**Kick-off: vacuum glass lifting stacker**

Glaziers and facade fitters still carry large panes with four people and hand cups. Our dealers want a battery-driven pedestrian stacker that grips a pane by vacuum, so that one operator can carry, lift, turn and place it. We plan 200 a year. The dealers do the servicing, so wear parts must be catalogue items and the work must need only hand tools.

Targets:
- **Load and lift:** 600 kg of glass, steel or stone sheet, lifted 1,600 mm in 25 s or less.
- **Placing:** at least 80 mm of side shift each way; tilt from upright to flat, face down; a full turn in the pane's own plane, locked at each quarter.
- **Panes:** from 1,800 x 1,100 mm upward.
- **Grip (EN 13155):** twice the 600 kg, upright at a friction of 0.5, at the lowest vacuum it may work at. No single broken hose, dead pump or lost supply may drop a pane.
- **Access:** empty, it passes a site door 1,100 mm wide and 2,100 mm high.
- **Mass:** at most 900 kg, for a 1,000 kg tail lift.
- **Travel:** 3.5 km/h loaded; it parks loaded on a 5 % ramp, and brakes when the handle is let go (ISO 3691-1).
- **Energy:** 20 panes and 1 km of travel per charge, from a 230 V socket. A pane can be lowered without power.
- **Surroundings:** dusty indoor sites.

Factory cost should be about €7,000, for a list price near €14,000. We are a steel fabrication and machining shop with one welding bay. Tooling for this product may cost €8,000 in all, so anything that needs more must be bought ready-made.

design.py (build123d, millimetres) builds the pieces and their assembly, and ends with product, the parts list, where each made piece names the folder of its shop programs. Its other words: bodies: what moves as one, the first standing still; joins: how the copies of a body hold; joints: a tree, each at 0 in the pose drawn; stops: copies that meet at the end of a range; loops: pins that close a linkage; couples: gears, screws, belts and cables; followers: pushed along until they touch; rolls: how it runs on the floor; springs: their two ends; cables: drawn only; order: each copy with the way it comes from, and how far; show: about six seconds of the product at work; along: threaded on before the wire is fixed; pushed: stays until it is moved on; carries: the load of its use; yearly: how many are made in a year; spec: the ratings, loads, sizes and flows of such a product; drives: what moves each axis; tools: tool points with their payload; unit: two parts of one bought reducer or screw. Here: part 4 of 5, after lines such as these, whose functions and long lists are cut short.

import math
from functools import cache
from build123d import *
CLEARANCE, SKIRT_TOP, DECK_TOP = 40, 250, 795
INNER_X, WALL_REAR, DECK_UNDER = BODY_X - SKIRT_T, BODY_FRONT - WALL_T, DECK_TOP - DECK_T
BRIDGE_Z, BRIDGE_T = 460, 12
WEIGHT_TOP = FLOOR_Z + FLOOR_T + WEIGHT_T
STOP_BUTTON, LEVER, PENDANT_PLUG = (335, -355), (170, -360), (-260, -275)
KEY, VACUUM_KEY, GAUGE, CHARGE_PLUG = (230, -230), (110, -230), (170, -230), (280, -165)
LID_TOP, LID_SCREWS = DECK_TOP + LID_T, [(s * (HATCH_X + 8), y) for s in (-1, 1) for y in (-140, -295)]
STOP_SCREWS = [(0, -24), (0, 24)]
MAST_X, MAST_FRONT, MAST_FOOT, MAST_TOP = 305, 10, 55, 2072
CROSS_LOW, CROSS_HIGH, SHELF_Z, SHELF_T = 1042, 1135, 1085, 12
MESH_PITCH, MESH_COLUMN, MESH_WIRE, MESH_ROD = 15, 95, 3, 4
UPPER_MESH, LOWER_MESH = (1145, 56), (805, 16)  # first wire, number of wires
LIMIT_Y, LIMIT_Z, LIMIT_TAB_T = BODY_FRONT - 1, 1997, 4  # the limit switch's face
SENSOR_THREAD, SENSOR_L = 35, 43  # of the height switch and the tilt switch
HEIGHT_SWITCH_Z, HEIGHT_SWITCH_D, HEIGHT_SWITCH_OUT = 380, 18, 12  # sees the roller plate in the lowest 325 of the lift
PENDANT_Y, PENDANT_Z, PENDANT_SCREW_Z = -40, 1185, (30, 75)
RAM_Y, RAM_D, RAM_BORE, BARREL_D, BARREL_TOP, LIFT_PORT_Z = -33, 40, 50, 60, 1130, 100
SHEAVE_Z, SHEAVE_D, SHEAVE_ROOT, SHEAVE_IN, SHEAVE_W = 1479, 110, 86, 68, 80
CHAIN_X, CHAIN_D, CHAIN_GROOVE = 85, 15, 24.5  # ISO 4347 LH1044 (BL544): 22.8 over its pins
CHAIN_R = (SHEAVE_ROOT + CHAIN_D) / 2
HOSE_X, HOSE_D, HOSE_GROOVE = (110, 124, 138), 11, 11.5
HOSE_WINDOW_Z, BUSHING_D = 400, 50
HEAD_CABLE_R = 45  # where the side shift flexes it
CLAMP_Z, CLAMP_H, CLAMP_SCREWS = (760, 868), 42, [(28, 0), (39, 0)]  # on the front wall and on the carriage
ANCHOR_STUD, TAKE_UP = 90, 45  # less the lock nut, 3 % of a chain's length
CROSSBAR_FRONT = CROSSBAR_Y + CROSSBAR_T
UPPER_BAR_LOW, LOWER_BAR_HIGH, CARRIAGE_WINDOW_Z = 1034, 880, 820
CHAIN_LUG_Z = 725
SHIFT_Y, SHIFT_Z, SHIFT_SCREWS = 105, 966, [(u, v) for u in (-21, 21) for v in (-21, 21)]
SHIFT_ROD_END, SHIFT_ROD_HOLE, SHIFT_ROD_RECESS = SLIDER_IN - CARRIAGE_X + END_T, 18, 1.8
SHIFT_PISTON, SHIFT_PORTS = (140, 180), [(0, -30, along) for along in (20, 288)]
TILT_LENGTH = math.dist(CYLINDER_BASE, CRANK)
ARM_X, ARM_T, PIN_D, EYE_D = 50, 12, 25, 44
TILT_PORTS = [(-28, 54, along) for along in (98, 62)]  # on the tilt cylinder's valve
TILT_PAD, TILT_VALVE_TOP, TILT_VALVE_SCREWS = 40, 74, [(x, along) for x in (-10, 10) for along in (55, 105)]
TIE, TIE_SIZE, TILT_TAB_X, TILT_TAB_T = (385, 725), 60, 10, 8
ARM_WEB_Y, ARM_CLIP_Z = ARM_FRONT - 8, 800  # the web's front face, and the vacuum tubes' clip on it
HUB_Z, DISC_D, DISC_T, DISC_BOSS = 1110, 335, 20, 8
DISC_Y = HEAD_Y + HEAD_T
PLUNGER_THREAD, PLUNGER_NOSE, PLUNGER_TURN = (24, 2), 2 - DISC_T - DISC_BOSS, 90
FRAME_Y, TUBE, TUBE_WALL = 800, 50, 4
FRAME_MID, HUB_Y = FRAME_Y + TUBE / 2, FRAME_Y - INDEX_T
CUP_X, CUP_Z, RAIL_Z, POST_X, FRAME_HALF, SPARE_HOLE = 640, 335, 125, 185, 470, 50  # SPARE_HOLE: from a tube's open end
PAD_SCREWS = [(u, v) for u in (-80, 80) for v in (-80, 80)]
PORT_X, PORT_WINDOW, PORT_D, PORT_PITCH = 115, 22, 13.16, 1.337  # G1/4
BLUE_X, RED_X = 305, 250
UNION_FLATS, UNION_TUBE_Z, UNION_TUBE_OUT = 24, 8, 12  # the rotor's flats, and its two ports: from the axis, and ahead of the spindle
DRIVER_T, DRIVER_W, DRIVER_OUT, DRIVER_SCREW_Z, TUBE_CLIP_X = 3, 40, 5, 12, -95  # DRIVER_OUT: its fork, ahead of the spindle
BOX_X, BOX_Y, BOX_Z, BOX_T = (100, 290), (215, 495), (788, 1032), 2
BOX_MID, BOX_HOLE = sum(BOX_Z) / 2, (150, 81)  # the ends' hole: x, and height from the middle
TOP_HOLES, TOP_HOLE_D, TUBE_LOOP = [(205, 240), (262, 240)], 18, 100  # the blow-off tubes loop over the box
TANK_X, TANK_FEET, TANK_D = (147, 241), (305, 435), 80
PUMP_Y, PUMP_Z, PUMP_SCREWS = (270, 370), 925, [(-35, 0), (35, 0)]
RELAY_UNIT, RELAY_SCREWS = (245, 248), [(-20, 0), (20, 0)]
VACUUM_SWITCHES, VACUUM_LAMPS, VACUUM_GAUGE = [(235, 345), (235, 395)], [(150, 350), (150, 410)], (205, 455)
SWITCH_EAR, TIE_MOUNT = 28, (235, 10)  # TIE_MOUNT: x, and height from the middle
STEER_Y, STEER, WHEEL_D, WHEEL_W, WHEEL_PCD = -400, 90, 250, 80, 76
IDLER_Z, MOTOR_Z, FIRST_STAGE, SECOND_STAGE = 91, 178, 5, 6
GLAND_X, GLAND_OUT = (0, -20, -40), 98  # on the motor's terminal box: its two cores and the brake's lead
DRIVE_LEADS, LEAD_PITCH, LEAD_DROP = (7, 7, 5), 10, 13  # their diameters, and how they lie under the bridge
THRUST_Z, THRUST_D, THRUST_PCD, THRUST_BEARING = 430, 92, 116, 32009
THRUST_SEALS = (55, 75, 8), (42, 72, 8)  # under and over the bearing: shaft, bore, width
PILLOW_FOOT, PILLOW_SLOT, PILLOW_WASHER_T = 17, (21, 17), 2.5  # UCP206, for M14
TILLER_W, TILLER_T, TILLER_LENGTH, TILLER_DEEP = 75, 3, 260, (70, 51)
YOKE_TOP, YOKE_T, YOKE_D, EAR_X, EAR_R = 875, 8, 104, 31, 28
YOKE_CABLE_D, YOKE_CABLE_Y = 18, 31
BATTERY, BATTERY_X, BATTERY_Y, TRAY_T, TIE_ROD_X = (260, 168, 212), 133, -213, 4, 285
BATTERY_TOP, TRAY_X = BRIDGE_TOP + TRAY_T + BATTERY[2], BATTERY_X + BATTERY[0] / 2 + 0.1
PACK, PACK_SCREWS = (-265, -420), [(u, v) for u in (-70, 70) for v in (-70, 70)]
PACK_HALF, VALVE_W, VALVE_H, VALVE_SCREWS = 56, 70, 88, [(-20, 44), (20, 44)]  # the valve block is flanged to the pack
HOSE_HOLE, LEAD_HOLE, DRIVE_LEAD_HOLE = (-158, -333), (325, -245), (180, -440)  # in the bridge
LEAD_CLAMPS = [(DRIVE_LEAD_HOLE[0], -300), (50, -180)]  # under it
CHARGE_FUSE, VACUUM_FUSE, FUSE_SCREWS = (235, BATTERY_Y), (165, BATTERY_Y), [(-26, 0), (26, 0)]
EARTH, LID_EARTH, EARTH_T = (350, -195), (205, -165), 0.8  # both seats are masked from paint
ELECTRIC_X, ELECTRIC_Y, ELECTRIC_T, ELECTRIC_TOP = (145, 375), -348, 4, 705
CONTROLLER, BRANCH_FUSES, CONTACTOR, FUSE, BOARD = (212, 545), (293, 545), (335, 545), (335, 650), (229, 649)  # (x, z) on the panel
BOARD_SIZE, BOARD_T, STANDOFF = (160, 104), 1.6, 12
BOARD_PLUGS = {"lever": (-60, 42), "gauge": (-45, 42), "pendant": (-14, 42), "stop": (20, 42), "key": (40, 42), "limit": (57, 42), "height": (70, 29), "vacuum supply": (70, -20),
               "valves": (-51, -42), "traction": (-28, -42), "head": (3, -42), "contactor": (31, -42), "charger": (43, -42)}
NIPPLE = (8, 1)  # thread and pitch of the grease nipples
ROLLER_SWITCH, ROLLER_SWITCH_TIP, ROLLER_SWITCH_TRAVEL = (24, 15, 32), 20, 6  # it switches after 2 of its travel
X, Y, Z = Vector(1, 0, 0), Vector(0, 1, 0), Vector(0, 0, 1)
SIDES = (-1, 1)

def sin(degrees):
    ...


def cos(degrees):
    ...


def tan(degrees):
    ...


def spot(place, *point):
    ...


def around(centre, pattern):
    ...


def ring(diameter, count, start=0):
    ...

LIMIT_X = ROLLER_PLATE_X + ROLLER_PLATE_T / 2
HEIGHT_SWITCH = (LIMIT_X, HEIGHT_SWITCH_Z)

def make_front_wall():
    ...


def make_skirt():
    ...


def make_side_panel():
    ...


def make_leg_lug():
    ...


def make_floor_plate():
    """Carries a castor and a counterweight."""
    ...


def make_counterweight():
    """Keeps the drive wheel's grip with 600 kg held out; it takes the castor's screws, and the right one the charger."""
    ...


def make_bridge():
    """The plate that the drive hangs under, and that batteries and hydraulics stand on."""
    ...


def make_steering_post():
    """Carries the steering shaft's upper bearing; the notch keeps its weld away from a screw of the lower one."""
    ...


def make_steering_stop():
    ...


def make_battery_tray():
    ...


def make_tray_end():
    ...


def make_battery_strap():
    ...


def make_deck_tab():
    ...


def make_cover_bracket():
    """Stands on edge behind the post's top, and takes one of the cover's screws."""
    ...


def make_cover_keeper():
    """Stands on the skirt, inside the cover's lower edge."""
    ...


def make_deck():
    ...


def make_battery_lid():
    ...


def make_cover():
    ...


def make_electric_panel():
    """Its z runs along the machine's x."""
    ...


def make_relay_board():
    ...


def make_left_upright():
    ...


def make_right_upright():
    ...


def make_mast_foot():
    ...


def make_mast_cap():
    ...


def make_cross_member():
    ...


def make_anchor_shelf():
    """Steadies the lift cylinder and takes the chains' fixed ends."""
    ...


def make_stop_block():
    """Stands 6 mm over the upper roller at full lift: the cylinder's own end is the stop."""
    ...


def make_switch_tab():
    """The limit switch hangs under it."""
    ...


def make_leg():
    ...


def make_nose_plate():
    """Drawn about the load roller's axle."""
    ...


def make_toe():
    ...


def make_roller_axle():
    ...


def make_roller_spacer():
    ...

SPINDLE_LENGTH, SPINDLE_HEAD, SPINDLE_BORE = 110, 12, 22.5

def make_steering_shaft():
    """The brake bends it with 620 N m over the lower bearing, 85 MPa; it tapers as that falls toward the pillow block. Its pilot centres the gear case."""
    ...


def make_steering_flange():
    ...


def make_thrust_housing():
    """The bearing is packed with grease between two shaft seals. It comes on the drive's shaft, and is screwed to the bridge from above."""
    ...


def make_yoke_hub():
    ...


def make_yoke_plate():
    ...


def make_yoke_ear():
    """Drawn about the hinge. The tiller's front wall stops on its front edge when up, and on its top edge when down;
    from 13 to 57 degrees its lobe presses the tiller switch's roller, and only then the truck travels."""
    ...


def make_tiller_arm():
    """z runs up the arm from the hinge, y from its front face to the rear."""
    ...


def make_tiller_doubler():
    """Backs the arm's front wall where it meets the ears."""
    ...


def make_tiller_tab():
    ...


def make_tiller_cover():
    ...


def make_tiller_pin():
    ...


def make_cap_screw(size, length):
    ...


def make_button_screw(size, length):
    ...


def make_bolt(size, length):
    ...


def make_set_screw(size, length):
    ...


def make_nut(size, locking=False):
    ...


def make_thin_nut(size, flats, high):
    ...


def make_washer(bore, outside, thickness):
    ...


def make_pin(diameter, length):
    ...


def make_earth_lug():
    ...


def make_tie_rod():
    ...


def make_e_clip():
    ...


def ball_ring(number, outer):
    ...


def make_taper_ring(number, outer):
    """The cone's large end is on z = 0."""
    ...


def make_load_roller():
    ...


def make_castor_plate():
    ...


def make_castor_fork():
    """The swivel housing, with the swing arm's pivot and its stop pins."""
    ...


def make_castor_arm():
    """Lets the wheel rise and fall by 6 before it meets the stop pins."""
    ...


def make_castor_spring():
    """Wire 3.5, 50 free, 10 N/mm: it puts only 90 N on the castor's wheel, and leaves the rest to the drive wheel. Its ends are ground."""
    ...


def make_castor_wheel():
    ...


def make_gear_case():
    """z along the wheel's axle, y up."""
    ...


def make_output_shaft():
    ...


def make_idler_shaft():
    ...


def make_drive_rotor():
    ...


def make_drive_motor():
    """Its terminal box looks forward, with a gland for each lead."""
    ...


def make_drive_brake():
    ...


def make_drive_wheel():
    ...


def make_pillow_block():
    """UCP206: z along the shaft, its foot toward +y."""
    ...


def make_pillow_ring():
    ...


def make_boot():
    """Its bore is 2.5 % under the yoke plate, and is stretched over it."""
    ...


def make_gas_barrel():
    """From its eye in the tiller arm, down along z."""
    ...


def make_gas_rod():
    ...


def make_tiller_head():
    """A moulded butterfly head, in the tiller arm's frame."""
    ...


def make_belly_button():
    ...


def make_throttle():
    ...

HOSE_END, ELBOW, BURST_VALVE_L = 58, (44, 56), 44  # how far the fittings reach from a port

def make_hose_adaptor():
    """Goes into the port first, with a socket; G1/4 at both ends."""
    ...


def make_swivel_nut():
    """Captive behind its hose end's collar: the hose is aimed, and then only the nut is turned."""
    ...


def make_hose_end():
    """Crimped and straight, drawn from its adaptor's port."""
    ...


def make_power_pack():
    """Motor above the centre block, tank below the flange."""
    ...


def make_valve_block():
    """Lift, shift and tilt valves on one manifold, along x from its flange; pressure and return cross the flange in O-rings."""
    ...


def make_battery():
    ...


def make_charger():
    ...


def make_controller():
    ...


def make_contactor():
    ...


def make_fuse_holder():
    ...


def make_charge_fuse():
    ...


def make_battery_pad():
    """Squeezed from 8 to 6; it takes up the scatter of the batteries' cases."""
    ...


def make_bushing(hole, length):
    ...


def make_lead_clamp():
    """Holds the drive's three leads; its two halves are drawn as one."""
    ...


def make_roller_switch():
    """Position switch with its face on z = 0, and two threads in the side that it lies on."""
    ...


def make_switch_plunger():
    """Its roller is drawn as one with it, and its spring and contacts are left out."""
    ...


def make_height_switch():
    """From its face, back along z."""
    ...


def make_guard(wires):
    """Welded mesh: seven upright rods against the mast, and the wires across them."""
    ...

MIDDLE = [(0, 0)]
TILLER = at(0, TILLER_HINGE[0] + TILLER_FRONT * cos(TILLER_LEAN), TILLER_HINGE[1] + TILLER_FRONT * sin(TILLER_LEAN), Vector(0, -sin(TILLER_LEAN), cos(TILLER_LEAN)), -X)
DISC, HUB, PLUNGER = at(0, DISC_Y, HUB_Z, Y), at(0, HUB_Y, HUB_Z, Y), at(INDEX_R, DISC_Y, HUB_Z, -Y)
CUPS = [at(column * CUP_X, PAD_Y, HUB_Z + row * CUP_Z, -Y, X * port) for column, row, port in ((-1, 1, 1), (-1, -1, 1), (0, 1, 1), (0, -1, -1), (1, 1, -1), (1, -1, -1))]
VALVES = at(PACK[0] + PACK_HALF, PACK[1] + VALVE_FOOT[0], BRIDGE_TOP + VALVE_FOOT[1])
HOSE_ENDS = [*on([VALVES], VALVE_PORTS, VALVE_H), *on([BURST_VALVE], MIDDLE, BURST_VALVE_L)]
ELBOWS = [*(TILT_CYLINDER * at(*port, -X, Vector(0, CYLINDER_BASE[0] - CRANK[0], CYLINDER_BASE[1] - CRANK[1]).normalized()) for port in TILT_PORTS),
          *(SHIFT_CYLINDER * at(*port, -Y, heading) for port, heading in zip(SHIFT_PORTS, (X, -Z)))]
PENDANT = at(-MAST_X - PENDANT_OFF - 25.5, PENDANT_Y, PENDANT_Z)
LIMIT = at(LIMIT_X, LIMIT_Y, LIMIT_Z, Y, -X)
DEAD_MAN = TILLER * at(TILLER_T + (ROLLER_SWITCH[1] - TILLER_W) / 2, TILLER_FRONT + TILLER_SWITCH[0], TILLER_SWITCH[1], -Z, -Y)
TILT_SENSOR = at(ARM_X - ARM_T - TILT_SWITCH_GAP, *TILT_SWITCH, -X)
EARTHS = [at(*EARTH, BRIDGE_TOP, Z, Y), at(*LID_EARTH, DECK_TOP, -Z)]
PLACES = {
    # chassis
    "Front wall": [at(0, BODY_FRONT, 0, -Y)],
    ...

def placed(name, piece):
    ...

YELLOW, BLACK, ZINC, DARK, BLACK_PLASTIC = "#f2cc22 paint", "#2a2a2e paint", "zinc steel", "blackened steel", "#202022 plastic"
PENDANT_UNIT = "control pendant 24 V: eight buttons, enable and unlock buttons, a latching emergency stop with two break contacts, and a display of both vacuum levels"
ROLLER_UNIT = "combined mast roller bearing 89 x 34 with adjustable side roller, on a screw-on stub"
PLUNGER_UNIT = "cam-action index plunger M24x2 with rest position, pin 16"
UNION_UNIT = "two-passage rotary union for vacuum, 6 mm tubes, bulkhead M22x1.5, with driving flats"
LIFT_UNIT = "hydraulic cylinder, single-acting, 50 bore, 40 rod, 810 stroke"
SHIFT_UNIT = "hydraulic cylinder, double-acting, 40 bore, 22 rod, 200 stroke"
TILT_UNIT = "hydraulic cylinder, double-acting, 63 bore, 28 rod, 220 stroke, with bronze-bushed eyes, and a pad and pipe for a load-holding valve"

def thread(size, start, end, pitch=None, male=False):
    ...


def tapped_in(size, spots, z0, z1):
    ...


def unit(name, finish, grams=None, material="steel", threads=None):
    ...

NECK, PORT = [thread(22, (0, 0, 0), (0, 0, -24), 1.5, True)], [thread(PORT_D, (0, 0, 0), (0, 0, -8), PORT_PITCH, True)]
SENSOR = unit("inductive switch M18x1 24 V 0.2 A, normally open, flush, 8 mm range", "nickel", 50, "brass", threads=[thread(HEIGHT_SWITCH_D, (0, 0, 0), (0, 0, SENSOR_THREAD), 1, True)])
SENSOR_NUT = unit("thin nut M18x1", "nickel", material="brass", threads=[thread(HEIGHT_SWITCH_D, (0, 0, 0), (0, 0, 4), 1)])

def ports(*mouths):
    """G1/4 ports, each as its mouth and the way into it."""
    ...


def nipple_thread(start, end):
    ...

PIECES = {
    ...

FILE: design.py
    "Main fuse": unit("fuse 175 A in its holder", BLACK_PLASTIC, 120, "PA6-GF30"),
    "Branch fuses": unit("two-way fuse holder with fuses of 80 A and 10 A", BLACK_PLASTIC, 110, "PA6-GF30"),
    "Stop switch": unit("emergency disconnect switch 24 V 250 A", BLACK_PLASTIC, 620, "PA6-GF30", threads=[*tapped_in(5, STOP_SCREWS, 0, -12), thread(10, (0, 0, 28), (0, 0, 4), male=True)]),
    "Stop knob": unit("mushroom knob 56, M10", "#d9303a plastic", 45, "ABS", threads=[thread(10, (0, 0, 0), (0, 0, 20))]),
    "Lift lever": unit("two-pole lever switch 24 V 5 A, raise and lower", BLACK_PLASTIC, 80, "PA6", threads=NECK),
    "Pendant plug": unit("17-pole round plug and socket 24 V 5 A", "chrome", 120, "zinc", threads=NECK),
    "Key switch": unit("two-pole key switch 24 V 10 A: off, deck, pendant", BLACK_PLASTIC, 50, "PA6", threads=NECK),
    "Vacuum key": unit("key switch 24 V 10 A, key held when on", BLACK_PLASTIC, 50, "PA6", threads=NECK),
    "Charge gauge": unit("battery gauge 24 V", BLACK_PLASTIC, 30, "PC", threads=NECK),
    "Charge socket": unit("three-pole round mains inlet 230 V 10 A with cap", BLACK_PLASTIC, 40, "PA6", threads=NECK),
    "Deck nut": unit("panel nut M22x1.5", ZINC, threads=[thread(22, (0, 0, 0), (0, 0, 5), 1.5)]),
    "Lid nut": unit("panel nut M22x1.5", ZINC, threads=[thread(22, (0, 0, 0), (0, 0, 5), 1.5)]),
    "Pendant": unit(PENDANT_UNIT, "#f6de3a plastic", 400, "ABS"),
    "Pendant display": unit(PENDANT_UNIT, "#22365c plastic", 20, "PC"),
    "Pendant stop": unit(PENDANT_UNIT, "#d9303a plastic", 15, "ABS"),
    "Pendant spacer": unit("steel spacer 5.3 x 12 x 20", ZINC),
    "Lift barrel": unit(LIFT_UNIT, BLACK, 9500, threads=[thread(12, (0, 0, 0), (0, 0, 26)), thread(16, (0, -BARREL_D / 2, LIFT_PORT_Z - MAST_FOOT), (0, -8, LIFT_PORT_Z - MAST_FOOT), 1.5)]),
    "Lift ram": unit(LIFT_UNIT, "chrome", 11000, threads=[thread(12, (0, 0, 0), (0, 0, -30))]),
    "Burst valve": unit("hose-burst valve M16x1.5 to G1/4", ZINC, 180, threads=[thread(16, (0, 0, 0), (0, 0, -12), 1.5, True), *ports(((0, 0, BURST_VALVE_L), -Z))]),
    "Sheave outer ring": unit("ball bearing 6305-2RS, 25 x 62 x 17", "steel", 180),
    "Sheave inner ring": unit("ball bearing 6305-2RS, 25 x 62 x 17", "steel", 50),
    "End washer": unit("large washer ISO 7093 M10", ZINC),
    "Chain anchor": unit("adjustable leaf chain anchor M16 x 90 for BL544", ZINC, 290, threads=[thread(16, (0, 0, 0), (0, 0, -ANCHOR_STUD), male=True)]),
    "Bridge bushing": unit("rubber cable bushing 50", "black rubber", 7, "rubber"),
    "Wall bushing": unit("rubber cable bushing 50", "black rubber", 7, "rubber"),
    "Mast hose clamp": unit("lined hose clamp for up to three 11 mm lines", BLACK_PLASTIC, 35, "PP"),
    "Carriage bushing": unit("rubber cable bushing 50", "black rubber", 7, "rubber"),
    "Carriage hose clamp": unit("lined hose clamp for up to three 11 mm lines", BLACK_PLASTIC, 35, "PP"),
    "Mast roller stub": unit(ROLLER_UNIT, "steel", 750, threads=[thread(12, (0, 0, -19), (0, 0, 12))]),
    "Mast roller": unit(ROLLER_UNIT, "steel", 1200),
    "Stub washer": unit("thick washer DIN 6340 M12", DARK),
    "Shift rod": unit(SHIFT_UNIT, "chrome", 1180, threads=tapped_in(12, MIDDLE, SHIFT_ROD_END + SHIFT_ROD_RECESS, SHIFT_ROD_END + 28)),
    "Shift rod screw": unit("shoulder screw ISO 7379 16 x 25, M12", DARK, threads=[thread(12, (0, 0, -25), (0, 0, -43), male=True)]),
    "Wiper": unit("wiper ring 50 x 56 x 5, NBR", "black rubber", 4, "rubber"),
    "Grease nipple": unit("grease nipple DIN 71412 A M8x1", ZINC, threads=[thread(NIPPLE[0], (0, 0, 0), (0, 0, -5.5), NIPPLE[1], True)]),
    "Shift barrel": unit(SHIFT_UNIT, BLACK, 2700, threads=[*tapped_in(8, SHIFT_SCREWS, 0, 22), *ports(*((port, Y) for port in SHIFT_PORTS))]),
    "Tilt barrel": unit(TILT_UNIT, BLACK, 4950, threads=[nipple_thread((0, EYE_D / 2, 0), (0, PIN_D / 2, 0)), *(thread(5, (x, TILT_PAD, z), (x, TILT_PAD - 8, z)) for x, z in TILT_VALVE_SCREWS)]),
    "Tilt valve": unit("flanged double load-holding valve, 210 bar, G1/4", "aluminium", 350, "aluminium", threads=ports(*((port, X) for port in TILT_PORTS))),
    "Tilt rod": unit(TILT_UNIT, "chrome", 3200, threads=[nipple_thread((0, EYE_D / 2, TILT_LENGTH), (0, PIN_D / 2, TILT_LENGTH))]),
    "Tilt switch": SENSOR,
    "Tilt switch nut": SENSOR_NUT,
    "Tie mount": unit("screw-on cable tie mount M4", BLACK_PLASTIC, 2, "PA6", threads=tapped_in(4, MIDDLE, 0, 8)),
    "Grommet": unit("grommet 22 x 28", "black rubber", 5, "rubber"),
    "Top grommet": unit("grommet 14 x 18", "black rubber", 2, "rubber"),
    "Vacuum tank": unit("vacuum reservoir 0.8 l", "#2f5fa8 paint", 850, threads=[*tapped_in(6, [(0, y - sum(TANK_FEET) / 2) for y in TANK_FEET], 0, 13), thread(PORT_D, (0, 70, TANK_D + 10), (0, 70, TANK_D), PORT_PITCH)]),
    "Vacuum valve": unit("grip and blow-off valve 24 V 5 W, holds without power, with check valve and filter, G1/4", "aluminium", 160, "aluminium", threads=PORT),
    "Vacuum pump": unit("diaphragm vacuum pump 24 V 30 W, 28 l/min, -90 kPa, with a pressure port for 100 kPa", "aluminium", 620, "aluminium", threads=tapped_in(4, PUMP_SCREWS, 0, 9)),
    "Vacuum relays": unit("two-circuit vacuum control module 24 V 10 A, with pump relays, grip latch and ready output", "#3a7d4a plastic", 130, "PA6", threads=tapped_in(4, RELAY_SCREWS, 0, 9)),
    "Vacuum switch": unit("digital vacuum switch 24 V, -100 to 0 kPa, two contacts and an analogue output", "#e6e6e6 plastic", 50, "PC", threads=NECK),
    "Alarm lamp": unit("flashing buzzer 24 V 0.5 W", "#d9303a plastic", 25, "PC", threads=NECK),
    "Vacuum gauge": unit("vacuum gauge 50, -100 to 0 kPa", "chrome", 90, "brass", threads=NECK),
    "Box nut": unit("panel nut M22x1.5", ZINC, threads=[thread(22, (0, 0, 0), (0, 0, 5), 1.5)]),
    "Union body": unit(UNION_UNIT, "aluminium", 150, "aluminium", threads=[thread(22, (0, 0, -SPINDLE_HEAD - 12), (0, 0, 0), 1.5, True)]),
    "Union rotor": unit(UNION_UNIT, "aluminium", 40, "aluminium"),
    "Union nut": unit("thin nut DIN 439 M22x1.5", ZINC, threads=[thread(22, (0, 0, 0), (0, 0, 11), 1.5)]),
    "Hub cone": unit("tapered roller bearing 32010, 50 x 80 x 20", "steel", 240),
    "Spindle nut": unit("self-locking thin nut M45x1.5", DARK, threads=[thread(45, (0, 0, 0), (0, 0, 12), 1.5)]),
    "Plunger body": unit(PLUNGER_UNIT, ZINC, 160, threads=[thread(PLUNGER_THREAD[0], (0, 0, 0), (0, 0, PLUNGER_NOSE), PLUNGER_THREAD[1], True)]),
    "Plunger pin": unit(PLUNGER_UNIT, "#27408f plastic", 110),
    "Index bush": unit("hardened index bush 17 x 24 x 12", DARK, material="tool steel O1"),
    "Hub seal": unit("shaft seal DIN 3760 AS 60 x 80 x 7, NBR", "black rubber", 25, "rubber"),
    "Hub cup": unit("tapered roller bearing 32010, 50 x 80 x 20", "steel", 130),
    "Cup pad": unit("ribbed vacuum pad 300, NBR on an aluminium disc", "#2b2e34 rubber", 2700, "aluminium", threads=[*tapped_in(8, PAD_SCREWS, 0, -18), thread(PORT_D, (PORT_X, 0, 0), (PORT_X, 0, -11), PORT_PITCH)]),
    "Cup valve": unit("long push-in elbow with shut-off, sealing ring and vacuum holding valve that 30 kPa of blow-off opens, G1/4 to 6 mm", "nickel", 70, "brass", threads=PORT),
    "Manifold": unit("four-way push-in manifold 6 mm, spare ports plugged", "#4a5aa8 plastic", 25, "PBT-GF30"),
    "Tube clip": unit("twin tube clip 6 mm", BLACK_PLASTIC, 3, "PP"),
    "Deck screw": {"bought": "ISO7380 M6x12"},
    "Lid screw": {"bought": "ISO7380 M4x8"},
    "Cover screw": {"bought": "ISO7380 M6x16", "finish": ZINC},
    "Limit screw": {"bought": "ISO4762 M4x10"},
    "Stop block screw": {"bought": "ISO4762 M8x30"},
    "Guard screw": {"bought": "ISO7380 M6x16", "finish": DARK},
    "Roller outer ring": {"bought": "BEARING 6204"},
    "Roller inner ring": {"bought": "BEARING 6204"},
    "Axle screw": {"bought": "ISO4026 M5x12"},
    "Castor screw": {"bought": "ISO4762 M8x30"},
    "Thrust housing screw": {"bought": "ISO4762 M10x25"},
    "Pillow set screw": {"bought": "ISO4026 M6x10"},
    "Pillow washer": {"bought": "ISO7089 M14"},
    "Pillow bolt": {"bought": "ISO4017 M14x45"},
    "Pillow nut": {"bought": "ISO7040 M14"},
    "Drive screw": {"bought": "ISO4762 M10x30"},
    "Wheel screw": {"bought": "ISO4762 M10x25"},
    "Lead clamp screw": {"bought": "ISO4762 M5x30"},
    "Yoke bolt": {"bought": "ISO4762 M8x55"},
    "Yoke nut": {"bought": "ISO7040 M8"},
    "Tiller switch screw": {"bought": "ISO7380 M4x10"},
    "Tiller cover screw": {"bought": "ISO7380 M5x8", "finish": ZINC},
    "Tiller washer": {"bought": "ISO7089 M16"},
    "Tiller clip": {"bought": "DIN6799 12"},
    "Upper gas pin": {"bought": "ISO2338 8x75"},
    "Lower gas pin": {"bought": "ISO2338 8x60"},
    "Tiller head screw": {"bought": "ISO7380 M6x16"},
    "Charge fuse screw": {"bought": "ISO4762 M4x10"},
    "Earth screw": {"bought": "ISO4762 M6x12"},
    "Earth stud": {"bought": "ISO7380 M6x16"},
    "Earth nut": {"bought": "ISO4032 M6"},
    "Tie rod": {"bought": "ROD M8x250"},
    "Strap nut": {"bought": "ISO7040 M8"},
    "Hydraulics screw": {"bought": "ISO4762 M8x20"},
    "Valve block screw": {"bought": "ISO4762 M8x90"},
    "Charger screw": {"bought": "ISO4762 M5x12"},
    "Panel foot screw": {"bought": "ISO4762 M6x12"},
    "Panel screw": {"bought": "ISO4762 M4x8"},
    "Standoff": {"bought": "STANDOFF M3x12"},
    "Board screw": {"bought": "ISO4762 M3x8"},
    "Stop switch screw": {"bought": "ISO7380 M5x12"},
    "Pendant screw": {"bought": "ISO7380 M5x30"},
    "Barrel bolt": {"bought": "ISO10642 M12x45"},
    "Crosshead screw": {"bought": "ISO4762 M12x50"},
    "End bolt": {"bought": "ISO4017 M10x20"},
    "Anchor nut": {"bought": "ISO7040 M16"},
    "Anchor lock nut": {"bought": "ISO4035 M16"},
    "Keeper screw": {"bought": "ISO4762 M6x12", "finish": DARK},
    "Mast clamp screw": {"bought": "ISO4762 M5x50"},
    "Carriage clamp screw": {"bought": "ISO4762 M5x50"},
    "Stub bolt": {"bought": "ISO4017 M12x30"},
    "Bar screw": {"bought": "ISO4026 M10x16"},
    "Shift rod washer": {"bought": "ISO7089 M16", "finish": DARK},
    "Shift barrel screw": {"bought": "ISO4762 M8x35"},
    "Tilt valve screw": {"bought": "ISO4762 M5x35", "finish": ZINC},
    "Clinch nut": {"bought": "CLINCH M4"},
    "Box cover screw": {"bought": "ISO7380 M4x8"},
    "Tank screw": {"bought": "ISO4762 M6x20"},
    "Box screw": {"bought": "ISO7380 M4x8"},
    "Tie mount screw": {"bought": "ISO7380 M4x8"},
    "Switch screw": {"bought": "ISO7380 M4x8"},
    "Pivot set screw": {"bought": "ISO4026 M10x25"},
    "Head bolt": {"bought": "ISO4017 M12x30"},
    "Hub screw": {"bought": "ISO4762 M10x25"},
    "Pad screw": {"bought": "ISO4762 M8x25", "finish": DARK},
    "Cup bolt": {"bought": "ISO4017 M12x90"},
    "Cup nut": {"bought": "ISO7040 M12"},
    "Manifold screw": {"bought": "ISO4762 M4x30"},
    "Driver screw": {"bought": "ISO7380 M5x8"},
    "Tube clip screw": {"bought": "ISO7380 M4x12"},
    "Arm clip screw": {"bought": "ISO7380 M4x16"},
}

# ---------------------------------------------------------------- hoses, tubes, chains and wiring


def way(radius, *corners):
    """Points and directions along straight runs with round bends. A name among the corners is the body that carries those after it."""
    points = []
    for corner in corners:
        if isinstance(corner, str):
            body = corner
        else:
            points.append((body, Vector(corner)))
    runs = [(b - a).normalized() for (_, a), (_, b) in zip(points, points[1:])]
    through = [(*points[0], runs[0])]
    for (body, point), before, after in zip(points[1:], runs, runs[1:]):
        reach = radius * tan(before.get_angle(after) / 2)
        through += [(body, point - before * reach, before), (body, point + after * reach, after)]
    through.append((*points[-1], runs[-1]))
    return [[body, tuple(p), tuple(d)] for k, (body, p, d) in enumerate(through) if k == 0 or (p - through[k - 1][1]).length > 0.5]


def coil(body, turns, radius, curve):
    """A coiled lead round a curve; the coils grow out of its two ends."""
    steps = round(6 * turns)

    def point(t):
        t = min(max(t, 0), 1)
        along, grown = curve % t, radius * sin(90 * min(1, turns * t, turns * (1 - t))) ** 2
        across = along.cross(Y + X * 0.2).normalized()
        return curve @ t + (across * cos(360 * turns * t) + along.cross(across) * sin(360 * turns * t)) * grown

    return [[body, tuple(point(k / steps)), tuple((point(k / steps + 1e-4) - point(k / steps - 1e-4)).normalized())] for k in range(steps + 1)]


def cable(diameter, finish, *corners):
    return {"d": diameter, "finish": finish, "through": way(3.3 * diameter, *corners)}


def over_sheave(diameter, finish, x, before, after):
    """From the body down through the bridge, through the front wall, over a sheave, and through the carriage."""
    r = CHAIN_R + 0.2
    rise = way(3.3 * diameter, "truck", *before, (*before[-1][:2], HOSE_WINDOW_Z), (x, min(-190, -80 - x), HOSE_WINDOW_Z), (x, RAM_Y - r, HOSE_WINDOW_Z), (x, RAM_Y - r, CLAMP_Z[0] + 10))
    fall = way(3.3 * diameter, "carriage", (x, RAM_Y + r, CLAMP_Z[1] + 10), (x, RAM_Y + r, CARRIAGE_WINDOW_Z), *after)
    return {"d": diameter, "finish": finish, "through": rise + wrap(x, r) + fall}


def wrap(x, r):
    return [["ram", (x, RAM_Y - r * cos(a), SHEAVE_Z + r * sin(a)), (0, sin(a), cos(a))] for a in range(0, 181, 45)]


def chain(x):
    """Leaf chain BL544 from the mast's anchor over a sheave to the carriage's."""
    ends = [[body, (x, RAM_Y + s * CHAIN_R, z + SHELF_T + 38), (0, 0, -s)] for body, s, z in (("truck", -1, SHELF_Z), ("carriage", 1, CHAIN_LUG_Z + TAKE_UP))]
    return {"d": CHAIN_D, "finish": DARK, "through": [ends[0], *wrap(x, CHAIN_R), ends[1]]}


def cup_tube(cup, finish, turns, heading, *points):
    """From a cup's elbow to its manifold."""
    start = spot(CUPS[cup], PORT_X + 26, 0, 40)
    curve = Edge.make_spline([Vector(p) for p in (start, *points)], tangents=[Plane(CUPS[cup]).x_dir, heading])
    return {"d": 6, "finish": finish, "through": coil("frame", turns, 19, curve)}


def under_pivot(x):
    """The loop round the tilt pivot, which slackens as the arm tilts; the clip on the arm's web keeps it above the turning frame."""
    return way(53, "slider", (BOX_HOLE[0] + x, 517, 940), (BOX_HOLE[0] + x, 517 + x / 4, 660), "arm", (x, ARM_TUBE_Y + x / 4, 660), (x, ARM_TUBE_Y, ARM_CLIP_Z - 55))


def to_union(x, finish, source):
    hole_x, hole_z = BOX_HOLE[0] + x, BOX_MID + BOX_HOLE[1]
    out = way(20, "slider", *source, (hole_x, 462, hole_z), (hole_x, 517, hole_z), (hole_x, 517, 955))
    clip_x = math.copysign(UNION_TUBE_Z, x)
    up = way(20, "arm", (clip_x, ARM_TUBE_Y, ARM_CLIP_Z - 10), (clip_x, ARM_TUBE_Y, HUB_Z), spot(DISC, x, 0, -SPINDLE_HEAD - 14))
    return {"d": 6, "finish": finish, "through": out + under_pivot(x) + up}


def head_cable():
    """Over the right sheave, then in a loop that rolls with the side shift, to the vacuum module."""
    x, z, hole_x = HOSE_X[2], CARRIAGE_WINDOW_Z, BOX_HOLE[0]
    bushing = (x, CROSSBAR_FRONT - 5, z)
    lead = over_sheave(HOSE_D, RUBBER, x, [*plug("head", -440), (232, -440, 730), (*LEAD_PLACES[2], 730)], [bushing])
    loop = way(HEAD_CABLE_R, "carriage", bushing, (x, 102, z), "slider", (5, 102, 860), (5, 216, 865), (hole_x, 150, 827), (hole_x, 264, 827), (RELAY_UNIT[0] - 35, 264, 815))
    return lead | {"through": lead["through"] + loop[1:]}


def from_valve(k):
    """From a hose end on the valve block to its place in the bridge's bushing."""
    x, y, z = spot(HOSE_ENDS[k], 0, 0, HOSE_END)
    place, arch = HOSE_PLACES[(2, 4, 1, 0, 3)[k]], z + (57, 37, 82, 59, 37)[k]
    return [(x, y, z), (x, y, arch), (*place, arch)]


def from_union(finish, target, side):
    """From the union's rotor through the clip on its driver to a manifold."""
    y, z = DISC_Y + SPINDLE_LENGTH + UNION_TUBE_OUT, HUB_Z + side * UNION_TUBE_Z
    return cable(6, finish, "union", (-14, y, z), "frame", (-135, y, z), (target, y, MANIFOLD_Z), (target, FRAME_MID + 14, MANIFOLD_Z))


def to_drive(k):
    """From the controller through the bridge and both clamps, then in a hanging loop, clear of the steering's finger and stops, to a gland on the motor."""
    across, x, z = (k - 1) * LEAD_PITCH, GLAND_X[k], BRIDGE_Z - LEAD_DROP
    down, along, front, motor = DRIVE_LEAD_HOLE[0] + across, LEAD_CLAMPS[1][1] + across, STEER_Y + GLAND_OUT + 28, WHEEL_D / 2 + MOTOR_Z
    return cable(DRIVE_LEADS[k], (RED_LEAD, RUBBER, GREY_LEAD)[k], "truck", (down, ELECTRIC_Y - 38, 525), (down, DRIVE_LEAD_HOLE[1], 525), (down, DRIVE_LEAD_HOLE[1], z), (down, along, z), (x, along, z),
                 (x, along, LOOP_Z), (x, front, LOOP_Z), "steering", (x, front, motor), (x, STEER_Y + GLAND_OUT, motor))


def blow_off(finish, side, pump, valve):
    """From a pump's pressure port, in a loop over the box, to its valve."""
    (up, down), top = ((x, y + side * 3.2) for x, y in TOP_HOLES), BOX_Z[1] + TUBE_LOOP + side * 12
    return cable(6, finish, "slider", *pump, (*up, pump[-1][2]), (*up, top), (*down, top), (*down, valve[0][2]), *valve)


RED, BLUE, RUBBER = "#e2452e plastic", "#2f62b0 plastic", "black rubber"
RED_LEAD, GREY_LEAD, YELLOW_LEAD, EARTH_LEAD = "#b81f1f rubber", "#77797d rubber", "#f6de3a rubber", "#7fb03a rubber"
MANIFOLD_Z, POLE_Y, POLE_TOP = HUB_Z - RAIL_Z + TUBE / 2 + 11, BATTERY_Y - 55, BATTERY_TOP + 16
BOARD_Y, NECK_END, PLUS_X = ELECTRIC_Y - STANDOFF + ELECTRIC_T - BOARD_T, LID_TOP - 24, BATTERY_X + 90
FUSE_Y, FUSE_TOP, STOP_UNDER = ELECTRIC_Y - 28, BATTERY_TOP + 30, DECK_UNDER - 60
CHARGER_TOP, LOOP_Z = WEIGHT_TOP + 62, 215
HOSE_PLACES, LEAD_PLACES = around(HOSE_HOLE, ring(28, 5, 10)), around(LEAD_HOLE, ring(29, 7))
COIL_Y = 878  # between the frame and the glass
ARM_TUBE_Y = ARM_WEB_Y + UNION_TUBE_OUT - DRIVER_OUT - DRIVER_T  # through the clip on the arm's web
LIMIT_LEAD_Z = UPPER_MESH[0] + 49.5 * MESH_PITCH  # between two of the guard's wires


def plug(name, y=-400):
    """The way out of a plug on the relay board."""
    (x, z), = around(BOARD, [BOARD_PLUGS[name]])
    return [(x, BOARD_Y, z + 2), (x, y, z + 2)]


def to_board(diameter, source, name, end=NECK_END, over=728):
    """From the relay board, over the electric panel, to a control on the deck."""
    return cable(diameter, GREY_LEAD, "truck", *plug(name), (*plug(name)[1][:2], over), (*source, over), (*source, end))


def to_bridge(name, k, y, over):
    """From the relay board, over the electric panel, to a place above the bridge's bushing."""
    return [*plug(name, y), (*plug(name, y)[1][:2], over), (LEAD_PLACES[k][0] - 35, -290, over), (*LEAD_PLACES[k], over - 25)]


# Supply: two 12 V 70 Ah batteries in series, 24 V; charged at 10 A through a 15 A fuse, from 230 V with chassis and lid earthed. Each lead has its fuse where it is tapped.
#   Power rail, 175 A main fuse, then the 250 A mushroom disconnect (25 mm2): 200 A contactor and 2000 W pump motor (110 A), and the two branch fuses.
#   Traction, 80 A branch fuse (16 mm2): the controller (70 A peak) feeds the 500 W drive motor through two flexible 16 mm2 cores, and its spring brake (1 A) through a lead of its own. It reads the tiller's
#     throttles, belly button and position switch. Its key input comes from the relay board through the charger's inhibit contact: no travel without the key, after a stop, or with the mains plugged in.
#     Its speed input comes through the tilt switch and the height switch in series: 4 km/h only with the cups upright in the lowest 325 mm, else 0.7 km/h.
#   Control rail, 10 A branch fuse (1.5 mm2), key switch, relay board (6.2 A with every coil on): it joins pendant or deck lever to the six valve coils (0.75 A each) and the contactor's coil (0.5 A);
#     the limit switch holds in the relay that passes the lift; the gauge reads this rail.
#     The pendant's emergency stop opens both sides of the relay that feeds all of these and the controller's key input, and so does a cut lead or a pulled plug: valves shut, the brake falls in, the cups hold.
#     The key's second pole feeds either the pendant or the deck lever. A motion takes two contacts: its button switches the coil's plus, and the enable button (or the lever's second pole) the minus of all coils.
#   Vacuum rail, 10 A fuse at the battery (1.5 mm2), ahead of the disconnect so that a stop keeps the grip, then the vacuum key. The board splits it in two, each with a 3 A fuse and
#     its own pair in the head cable: a pump (1.3 A, on at -78 kPa, off at -83), a valve, a vacuum switch and an alarm lamp for each circuit.
#   The vacuum module's ready line is live while the cups are idle, or both circuits are below -75 kPa. Without it the hydraulic pump can't start (lowering stays free), and the
#     board's buzzer sounds from whichever of the three rails is left. Both vacuum levels come back to the pendant's display.
#   Release takes two hands: the release button switches the blow-off coils' plus, and the unlock button their minus. Each pump's pressure then opens its cups' holding valves.
# Hoses are thermoplastic mast hose DN5, 200 bar, least bend radius 30; the 11-core head cable is chain cable for 4 diameters. Both run on a radius of 50.
CABLES = [
    *(chain(s * CHAIN_X) for s in SIDES),
    # power
    cable(9, RUBBER, "truck", (98.5 - BATTERY_X, POLE_Y, POLE_TOP - 8), (BATTERY_X - 98.5, POLE_Y, POLE_TOP - 8)),
    cable(9, RED_LEAD, "truck", (PLUS_X, POLE_Y, POLE_TOP), (PLUS_X, POLE_Y, 752), (292, -425, 752), (318, -425, 690), (FUSE[0] - 7, -425, 630), (FUSE[0] - 7, FUSE_Y, 630)),
    cable(9, RED_LEAD, "truck", (FUSE[0], -366, FUSE[1] + 33), (FUSE[0], -366, STOP_UNDER)),
    cable(9, RED_LEAD, "truck", (346, STOP_BUTTON[1] - 40, 750), (346, -442, 750), (346, -442, 562), (346, ELECTRIC_Y - 56, 562)),
    cable(9, RED_LEAD, "truck", (325, STOP_BUTTON[1] - 40, 750), (325, -455, 750), (BRANCH_FUSES[0], -455, 565), (BRANCH_FUSES[0], FUSE_Y, 565)),
    cable(9, RED_LEAD, "truck", (335, ELECTRIC_Y - 56, 528), (335, -480, 528), (150, -500, 660), (-150, -440, 747), (PACK[0] + 5, PACK[1] - 20, 747)),

    cable(9, RUBBER, "truck", (-PLUS_X, POLE_Y, POLE_TOP), (-PLUS_X, POLE_Y, 747), (PACK[0], -330, 747), (PACK[0], PACK[1] + 25, 747)),
    cable(7, RED_LEAD, "truck", (BRANCH_FUSES[0], FUSE_Y, 525), (BRANCH_FUSES[0], -412, 525), (243, -412, 525), (243, ELECTRIC_Y - 38, 525)),
    cable(7, RUBBER, "truck", (-PLUS_X, POLE_Y - 8.5, POLE_TOP - 8), (-PLUS_X, -312, POLE_TOP - 8), (-185, -312, 750), (138, -312, 750), (138, -372, 715), (138, -372, 568), (CONTROLLER[0] - 49, -372, 568)),
    # charging: mains and earth from the inlet, plus through its own fuse
    cable(7, GREY_LEAD, "truck", (*CHARGE_PLUG, NECK_END), (*CHARGE_PLUG, 735), (*LEAD_PLACES[0], 700), (*LEAD_PLACES[0], CHARGER_TOP)),
    cable(4, EARTH_LEAD, "truck", (CHARGE_PLUG[0] + 11, CHARGE_PLUG[1], 780), (EARTH[0], -155, 750), spot(EARTHS[0], 40, 0, EARTH_T + 2.6), spot(EARTHS[0], 18, 0, EARTH_T + 2.6)),
    cable(4, EARTH_LEAD, "truck", (CHARGE_PLUG[0] - 11, CHARGE_PLUG[1], 780), (CHARGE_PLUG[0] - 26, CHARGE_PLUG[1], 780), spot(EARTHS[1], 32, 0, EARTH_T + 2.6), spot(EARTHS[1], 18, 0, EARTH_T + 2.6)),
    cable(5, RED_LEAD, "truck", (*LEAD_PLACES[1], CHARGER_TOP), (*LEAD_PLACES[1], 742), (CHARGE_FUSE[0] + 10, BATTERY_Y, 742), (CHARGE_FUSE[0] + 10, BATTERY_Y, FUSE_TOP)),
    cable(5, RED_LEAD, "truck", (PLUS_X, BATTERY_Y - 9, POLE_TOP), (PLUS_X, POLE_Y + 8.5, POLE_TOP - 4)),
    cable(5, RUBBER, "truck", (*LEAD_PLACES[6], CHARGER_TOP), (*LEAD_PLACES[6], 560), (300, -302, 640), (-275, -302, 640), (-275, -302, POLE_TOP - 8), (-275, POLE_Y, POLE_TOP - 8),
          (-PLUS_X - 8.5, POLE_Y, POLE_TOP - 8)),
    # drive and tiller
    *(to_drive(k) for k in range(3)),
    cable(4, GREY_LEAD, "tiller", *(spot(DEAD_MAN, 0, 0, -ROLLER_SWITCH[2] - k) for k in (0, 16)), spot(TILLER, -24, 15, 135), spot(TILLER, -24, 15, TILLER_LENGTH - 34)),
    cable(4, RUBBER, "steering", (GLAND_X[2] - 14, STEER_Y + 64, 303), (-112, STEER_Y + 64, 303), (-112, STEER_Y + 46, 303)),
    cable(7, GREY_LEAD, "truck", (235, ELECTRIC_Y - 38, 560), (235, -420, 560), (137, -420, 620), (137, -375, 760), (90, -325, 760), (0, -325, 760), (0, -369, 795), "steering", (0, -369, 882),
          "tiller", spot(TILLER, 0, 13, 0), spot(TILLER, 0, 13, TILLER_LENGTH - 34)),
    # controls
    to_board(5, KEY, "key", over=739),
    to_board(4, GAUGE, "gauge"),
    to_board(5, LEVER, "lever", DECK_TOP - 24),
    to_board(4, VACUUM_KEY, "vacuum supply", over=745),
    cable(4, RED_LEAD, "truck", (BRANCH_FUSES[0] + 8, FUSE_Y, 545), (BRANCH_FUSES[0] + 8, -392, 545), (312, -392, 620), (310, -408, 700), (296, -412, 755), (280, -385, 772), (KEY[0], -270, 778), (KEY[0], KEY[1] - 11, 778)),
    cable(4, RED_LEAD, "truck", (PLUS_X - 8.5, POLE_Y, POLE_TOP - 4), (VACUUM_FUSE[0] + 12, POLE_Y, POLE_TOP - 4), (VACUUM_FUSE[0] + 12, BATTERY_Y - 9, POLE_TOP + 4)),
    cable(4, RED_LEAD, "truck", (VACUUM_FUSE[0] - 10, BATTERY_Y, FUSE_TOP), (VACUUM_FUSE[0] - 10, BATTERY_Y, 750), (VACUUM_KEY[0] + 3, VACUUM_KEY[1] + 5, 750), (VACUUM_KEY[0] + 3, VACUUM_KEY[1] + 5, NECK_END)),
    cable(5, GREY_LEAD, "truck", *plug("traction", -405), (201, -405, 570), (201, ELECTRIC_Y - 38, 570)),
    cable(4, GREY_LEAD, "truck", *to_bridge("charger", 5, -412, 712), (*LEAD_PLACES[5], CHARGER_TOP)),
    cable(4, RUBBER, "truck", *((x + 4, y, z) for x, y, z in plug("vacuum supply", -414)), (254, -414, 570), (254, ELECTRIC_Y - 38, 570)),
    cable(4, GREY_LEAD, "truck", *plug("contactor", -390), (275, -398, 590), (320, -400, 600), (320, -396, CONTACTOR[1] + 32)),
    cable(8, GREY_LEAD, "truck", *plug("valves", -440), (10, -440, 558), spot(VALVES, VALVE_W + 40, 0, 66)),
    cable(8, GREY_LEAD, "truck", (*PENDANT_PLUG, NECK_END), (*PENDANT_PLUG, 740), (-200, -235, 740), (-120, -298, 772), (200, -312, 772), (plug("pendant")[0][0], -420, 745), *plug("pendant", -420)[::-1]),
    cable(4, GREY_LEAD, "truck", *plug("stop", -430), (plug("stop")[0][0], -430, 760), (210, -304, 781), (-122, -290, 781), (-200, -223, 752), (PENDANT_PLUG[0] + 7, PENDANT_PLUG[1] + 4, 752),
          (PENDANT_PLUG[0] + 7, PENDANT_PLUG[1] + 4, NECK_END)),
    # the limit switch's lead is tied to the guard's mesh on its way up
    cable(5, RUBBER, "truck", *to_bridge("limit", 3, -400, 738), (*LEAD_PLACES[3], HOSE_WINDOW_Z - 13), (HOSE_X[1], -170, HOSE_WINDOW_Z - 13),
          (HOSE_X[1], -103, HOSE_WINDOW_Z - 13), (200, -103, HOSE_WINDOW_Z - 13), (200, -103, LIMIT_LEAD_Z), (222, -135, LIMIT_LEAD_Z), (LIMIT_X, -164, LIMIT_LEAD_Z + 20),
          (LIMIT_X, -164, LIMIT_Z), spot(LIMIT, 0, 0, -ROLLER_SWITCH[2])),
    cable(5, RUBBER, "truck", *to_bridge("height", 4, -380, 720), (*LEAD_PLACES[4], HEIGHT_SWITCH_Z), (HEIGHT_SWITCH[0], -200, HEIGHT_SWITCH_Z), spot(PLACES["Height switch"][0], 0, 0, SENSOR_L)),
    # the pendant's lead: close coils, then pulled-out ones up to the plug
    cable(24, YELLOW_LEAD, "truck", spot(PENDANT, 0, 0, -45), (-356, PENDANT_Y, 1060), (-368, -28, 800), (-385, -12, 725), (-425, -140, 545)),
    {"d": 8, "finish": YELLOW_LEAD, "through": [*coil("truck", 3.5, 48, Edge.make_bezier((-425, -140, 545), (-450, -230, 470), (-464, -270, 700), (-420, -250, 800))),
                                                *way(35, "truck", (-410, -245, 830), (-380, -235, 925), (*PENDANT_PLUG, 925), (*PENDANT_PLUG, LID_TOP + 62))]},
    # hydraulics
    cable(HOSE_D, RUBBER, "truck", *from_valve(4), (*from_valve(4)[-1][:2], 375), (-215, -260, 300), (-150, -215, 215), (0, -215, LIFT_PORT_Z), spot(HOSE_ENDS[5], 0, 0, HOSE_END)),
    *(over_sheave(HOSE_D, RUBBER, x, from_valve(k), [(x, 82, CARRIAGE_WINDOW_Z), "slider", (20, 150, z), (72, y, z + 30), "tilt cylinder", *(spot(elbow, along, 0, ELBOW[0]) for along in (ELBOW[1] + 50, ELBOW[1]))])
      for k, x, y, z, elbow in ((1, HOSE_X[1], 290, 785, ELBOWS[0]), (3, HOSE_X[0], 255, 830, ELBOWS[1]))),
    *(over_sheave(HOSE_D, RUBBER, -x, from_valve(k), [(-x, 80, CARRIAGE_WINDOW_Z), "slider", *loop, *(spot(elbow, along, 0, ELBOW[0]) for along in (ELBOW[1] + 70, ELBOW[1]))])
      for k, x, elbow, loop in ((0, HOSE_X[1], ELBOWS[2], [(-45, 145, 800), (-60, 240, 790), (-150, 290, 820)]), (2, HOSE_X[0], ELBOWS[3], [(-35, 140, 835), (-30, 230, 840), (-125, 200, 875), (-110, 125, 892)]))),
    # head cable, and the vacuum box's leads
    head_cable(),
    cable(4, GREY_LEAD, "slider", *(spot(TILT_SENSOR, 0, 0, z) for z in (SENSOR_L, SENSOR_L + 16)), (-25, TIE[0] + 20, 765), (-25, 330, 765), (85, 300, 765), (85, 190, 790), (85, 190, 875), (BOX_HOLE[0], 200, 875), (BOX_HOLE[0], 200, 836),
          (BOX_HOLE[0], 233, 836), (215, 230, 900), (262, 230, 900), (262, 235, BOX_Z[0] + 42)),
    *(cable(4, GREY_LEAD, "slider", (x, RELAY_UNIT[1], BOX_Z[0] + 42), (x, RELAY_UNIT[1], z), *ends) for x, z, ends in (
        (215, 940, [(160, RELAY_UNIT[1], 930)]),
        (221, 895, [(195, 345, 895), (195, 345, PUMP_Z), (160, 345, PUMP_Z)]),
        (227, 888, [(200, 440, 888), (165, 440, 888)]),
        (270, 895, [(250, 400, 895), (250, 426, 895)]),
        *((233 + 8 * k, 965, [(*control, 965), (*control, BOX_Z[1] - 24)]) for k, control in enumerate([*VACUUM_LAMPS, *VACUUM_SWITCHES])))),
    # vacuum: pump to valve and tank, its pressure port to the valve, valve to switch and gauge, valve through the rotary union to the manifolds, manifolds to the cups
    cable(6, BLUE, "slider", (168, 298, PUMP_Z), (232, 298, PUMP_Z), (232, 385, 908), (232, 426, 908)),
    cable(6, RED, "slider", (147, 417, 912), (147, 426, 912)),
    blow_off(BLUE, -1, [(135, 298, PUMP_Z + 28), (135, 298, 985)], [(280, 300, 940), (280, 440, 905), (259, 440, 905)]),
    blow_off(RED, 1, [(125, 398, PUMP_Z + 28), (125, 398, 997), (125, 290, 997)], [(262, 290, 990), (190, 300, 990), (180, 446, 980), (186, 446, 900), (165, 446, 900)]),
    cable(4, BLUE, "slider", (234, 433, 922), (234, 433, 950), (228, VACUUM_SWITCHES[1][1], 950), (228, VACUUM_SWITCHES[1][1], BOX_Z[1] - 24)),
    cable(4, RED, "slider", (165, 434, 910), (195, 434, 910), (195, 345, 945), (228, 345, 955), (228, 345, BOX_Z[1] - 24)),
    cable(4, BLUE, "slider", (TIE_MOUNT[0], 454, 895), (TIE_MOUNT[0], 480, 895), (TIE_MOUNT[0], 480, 950), (*VACUUM_GAUGE, 975), (*VACUUM_GAUGE, BOX_Z[1] - 24)),
    to_union(4, BLUE, [(250, 440, 922), (250, 440, 975), (185, 425, BOX_MID + BOX_HOLE[1])]),
    to_union(-4, RED, [(146, 436, 922), (146, 436, BOX_MID + BOX_HOLE[1])]),
    {"d": 16, "finish": RUBBER, "through": under_pivot(0)},  # the sleeve round both tubes
    from_union(BLUE, -BLUE_X, 1),
    from_union(RED, -RED_X, -1),
    # blue serves the left column and the upper right cup, red the middle column and the lower right cup
    *(cable(6, finish, "frame", (inset - x, FRAME_MID + 14, MANIFOLD_Z), (inset - x, y, MANIFOLD_Z), (-200, y, z), (200, y, z), (x - 12, y, MANIFOLD_Z), (x - 12, FRAME_MID + 14, MANIFOLD_Z))
      for finish, x, inset, y, z in ((BLUE, BLUE_X, 12, 868, HUB_Z - RAIL_Z - 20), (RED, RED_X, -12, 860, HUB_Z - RAIL_Z))),
    *(cup_tube(cup, BLUE, 6, -Z, (s * 462, 850, 1405), (s * 440, COIL_Y, 1295), (s * 405, COIL_Y, 1175), (s * 335, 845, 1090), (s * (BLUE_X + 12), FRAME_MID, MANIFOLD_Z + 11)) for cup, s in ((0, -1), (4, 1))),
    cup_tube(1, BLUE, 5, -Y, (-445, 855, 775), (-400, COIL_Y, 880), (-372, COIL_Y, 950), (-345, COIL_Y, 1005), (-BLUE_X - 12, FRAME_MID + 14, MANIFOLD_Z)),
    cup_tube(5, RED, 5, -Y, (445, 855, 775), (390, COIL_Y, 880), (340, COIL_Y, 945), (295, COIL_Y + 4, 995), (RED_X + 12, FRAME_MID + 14, MANIFOLD_Z)),
    cup_tube(2, RED, 9, -Z, (190, 850, 1400), (190, COIL_Y, 1295), (90, COIL_Y, 1215), (-100, COIL_Y, 1205), (-235, COIL_Y, 1150), (-RED_X - 12, 835, 1085), (-RED_X - 10, FRAME_MID, MANIFOLD_Z + 11)),
    cup_tube(3, RED, 4, -Y, (-190, 850, 815), (-215, COIL_Y, 900), (-228, COIL_Y, 985), (12 - RED_X, FRAME_MID + 14, MANIFOLD_Z)),
]

if __name__ == "__main__":
    assembly = Compound(children=[
        *placed("Front wall", make_front_wall()),  # Front wall
        *placed("Skirt", make_skirt()),  # Skirt
        *placed("Side panel", make_side_panel()),  # Side panel
        *placed("Leg lug", make_leg_lug()),  # Leg lug
        *placed("Floor plate", make_floor_plate()),  # Floor plate
        *placed("Counterweight", make_counterweight()),  # Counterweight
        *placed("Bridge", make_bridge()),  # Bridge
        *placed("Steering post", make_steering_post()),  # Steering post
        *placed("Steering stop", make_steering_stop()),  # Steering stop
        *placed("Battery tray", make_battery_tray()),  # Battery tray
        *placed("Tray end", make_tray_end()),  # Tray end
        *placed("Deck tab", make_deck_tab()),  # Deck tab
        *placed("Cover bracket", make_cover_bracket()),  # Cover bracket
        *placed("Cover keeper", make_cover_keeper()),  # Cover keeper
        *placed("Deck", make_deck()),  # Deck
        *placed("Deck screw", make_button_screw(6, 12)),  # Deck screw
        *placed("Battery lid", make_battery_lid()),  # Battery lid
        *placed("Lid screw", make_button_screw(4, 8)),  # Lid screw
        *placed("Cover", make_cover()),  # Cover
        *placed("Cover washer", make_washer(6.4, 18, 1.6)),  # Cover washer
        *placed("Cover screw", make_button_screw(6, 16)),  # Cover screw
        *placed("Left upright", make_left_upright()),  # Left upright
        *placed("Right upright", make_right_upright()),  # Right upright
        *placed("Mast foot", make_mast_foot()),  # Mast foot
        *placed("Mast cap", make_mast_cap()),  # Mast cap
        *placed("Cross member", make_cross_member()),  # Cross member
        *placed("Anchor shelf", make_anchor_shelf()),  # Anchor shelf
        *placed("Switch tab", make_switch_tab()),  # Switch tab
        *placed("Limit switch", make_roller_switch()),  # Limit switch
        *placed("Limit plunger", make_switch_plunger()),  # Limit plunger
        *placed("Limit screw", make_cap_screw(4, 10)),  # Limit screw
        *placed("Height switch", make_height_switch()),  # Height switch
        *placed("Height switch nut", make_thin_nut(HEIGHT_SWITCH_D, 24, 4)),  # Height switch nut
        *placed("Stop block", make_stop_block()),  # Stop block
        *placed("Stop block screw", make_cap_screw(8, 30)),  # Stop block screw
        *placed("Lower guard", make_guard(LOWER_MESH[1])),  # Lower guard
        *placed("Upper guard", make_guard(UPPER_MESH[1])),  # Upper guard
        *placed("Guard washer", make_washer(6.4, 18, 1.6)),  # Guard washer
        *placed("Guard screw", make_button_screw(6, 16)),  # Guard screw
        *placed("Leg", make_leg()),  # Leg
        *placed("Nose plate", make_nose_plate()),  # Nose plate
        *placed("Toe", make_toe()),  # Toe
        *placed("Load roller", make_load_roller()),  # Load roller
        *placed("Roller outer ring", ball_ring(6204, True)),  # Roller outer ring
        *placed("Roller inner ring", ball_ring(6204, False)),  # Roller inner ring
        *placed("Roller spacer", make_roller_spacer()),  # Roller spacer
        *placed("Roller axle", make_roller_axle()),  # Roller axle
        *placed("Axle screw", make_set_screw(5, 12)),  # Axle screw
        *placed("Castor plate", make_castor_plate()),  # Castor plate
        *placed("Castor fork", make_castor_fork()),  # Castor fork
        *placed("Castor arm", make_castor_arm()),  # Castor arm
        *placed("Castor spring", make_castor_spring()),  # Castor spring
        *placed("Castor wheel", make_castor_wheel()),  # Castor wheel
        *placed("Castor screw", make_cap_screw(8, 30)),  # Castor screw
        *placed("Thrust housing", make_thrust_housing()),  # Thrust housing
        *placed("Thrust cup", make_taper_ring(THRUST_BEARING, True)),  # Thrust cup
        *placed("Thrust cone", make_taper_ring(THRUST_BEARING, False)),  # Thrust cone
        *placed("Lower steering seal", make_washer(*THRUST_SEALS[0])),  # Lower steering seal
        *placed("Upper steering seal", make_washer(*THRUST_SEALS[1])),  # Upper steering seal
        *placed("Thrust housing screw", make_cap_screw(10, 25)),  # Thrust housing screw
        *placed("Pillow block", make_pillow_block()),  # Pillow block
        *placed("Pillow ring", make_pillow_ring()),  # Pillow ring
        *placed("Pillow set screw", make_set_screw(6, 10)),  # Pillow set screw
        *placed("Pillow washer", make_washer(15, 28, PILLOW_WASHER_T)),  # Pillow washer
        *placed("Pillow bolt", make_bolt(14, 45)),  # Pillow bolt
        *placed("Pillow nut", make_nut(14, True)),  # Pillow nut
        *placed("Steering shaft", make_steering_shaft()),  # Steering shaft
        *placed("Steering flange", make_steering_flange()),  # Steering flange
        *placed("Drive screw", make_cap_screw(10, 30)),  # Drive screw
        *placed("Gear case", make_gear_case()),  # Gear case
        *placed("Output shaft", make_output_shaft()),  # Output shaft
        *placed("Idler shaft", make_idler_shaft()),  # Idler shaft
        *placed("Drive rotor", make_drive_rotor()),  # Drive rotor
        *placed("Drive motor", make_drive_motor()),  # Drive motor
        *placed("Drive brake", make_drive_brake()),  # Drive brake
        *placed("Drive wheel", make_drive_wheel()),  # Drive wheel
        *placed("Wheel screw", make_cap_screw(10, 25)),  # Wheel screw
        *placed("Lead clamp", make_lead_clamp()),  # Lead clamp
        *placed("Lead clamp screw", make_cap_screw(5, 30)),  # Lead clamp screw
        *placed("Yoke hub", make_yoke_hub()),  # Yoke hub
        *placed("Yoke plate", make_yoke_plate()),  # Yoke plate
        *placed("Yoke bushing", make_bushing(YOKE_CABLE_D, YOKE_T)),  # Yoke bushing
        *placed("Yoke ear", make_yoke_ear()),  # Yoke ear
        *placed("Yoke bolt", make_cap_screw(8, 55)),  # Yoke bolt
        *placed("Yoke nut", make_nut(8, True)),  # Yoke nut
        *placed("Tiller boot", make_boot()),  # Tiller boot
        *placed("Tiller arm", make_tiller_arm()),  # Tiller arm
        *placed("Tiller doubler", make_tiller_doubler()),  # Tiller doubler
        *placed("Tiller switch", make_roller_switch()),  # Tiller switch
        *placed("Tiller plunger", make_switch_plunger()),  # Tiller plunger
        *placed("Tiller switch screw", make_button_screw(4, 10)),  # Tiller switch screw
        *placed("Tiller tab", make_tiller_tab()),  # Tiller tab
        *placed("Tiller cover", make_tiller_cover()),  # Tiller cover
        *placed("Tiller cover screw", make_button_screw(5, 8)),  # Tiller cover screw
        *placed("Tiller pin", make_tiller_pin()),  # Tiller pin
        *placed("Tiller washer", make_washer(17, 30, 3)),  # Tiller washer
        *placed("Tiller clip", make_e_clip()),  # Tiller clip
        *placed("Gas spring barrel", make_gas_barrel()),  # Gas spring barrel
        *placed("Gas spring rod", make_gas_rod()),  # Gas spring rod
        *placed("Upper gas pin", make_pin(8, 75)),  # Upper gas pin
        *placed("Lower gas pin", make_pin(8, 60)),  # Lower gas pin
        *placed("Tiller head", make_tiller_head()),  # Tiller head
        *placed("Tiller head screw", make_button_screw(6, 16)),  # Tiller head screw
        *placed("Belly button", make_belly_button()),  # Belly button
        *placed("Throttle", make_throttle()),  # Throttle
        *placed("Battery", make_battery()),  # Battery
        *placed("Battery pad", make_battery_pad()),  # Battery pad
        *placed("Charge fuse", make_charge_fuse()),  # Charge fuse
        *placed("Vacuum fuse", make_charge_fuse()),  # Vacuum fuse
        *placed("Charge fuse screw", make_cap_screw(4, 10)),  # Charge fuse screw
        *placed("Earth washer", make_washer(6.4, 11, EARTH_T)),  # Earth washer
        *placed("Earth lug", make_earth_lug()),  # Earth lug
        *placed("Earth screw", make_cap_screw(6, 12)),  # Earth screw
        *placed("Earth stud", make_button_screw(6, 16)),  # Earth stud
        *placed("Earth nut", make_nut(6)),  # Earth nut
        *placed("Battery strap", make_battery_strap()),  # Battery strap
        *placed("Tie rod", make_tie_rod()),  # Tie rod
        *placed("Strap nut", make_nut(8, True)),  # Strap nut
        *placed("Power pack", make_power_pack()),  # Power pack
        *placed("Valve block", make_valve_block()),  # Valve block
        *placed("Valve block screw", make_cap_screw(8, 90)),  # Valve block screw
        *placed("Hose adaptor", make_hose_adaptor()),  # Hose adaptor
        *placed("Hose end", make_hose_end()),  # Hose end
        *placed("Hose end nut", make_swivel_nut()),  # Hose end nut
        *placed("Hydraulics screw", make_cap_screw(8, 20)),  # Hydraulics screw
        *placed("Charger", make_charger()),  # Charger
        *placed("Charger screw", make_cap_screw(5, 12)),  # Charger screw
        *placed("Electric panel", make_electric_panel()),  # Electric panel
        *placed("Panel foot screw", make_cap_screw(6, 12)),  # Panel foot screw
        *placed("Traction controller", make_controller()),  # Traction controller
        *placed("Pump contactor", make_contactor()),  # Pump contactor
        *placed("Main fuse", make_fuse_holder()),  # Main fuse
        *placed("Branch fuses", make_fuse_holder()),  # Branch fuses
        *placed("Panel screw", make_cap_screw(4, 8)),  # Panel screw
        *placed("Standoff", make_washer(3, 4.2, STANDOFF)),  # Standoff
        *placed("Relay board", make_relay_board()),  # Relay board
        *placed("Board screw", make_cap_screw(3, 8)),  # Board screw
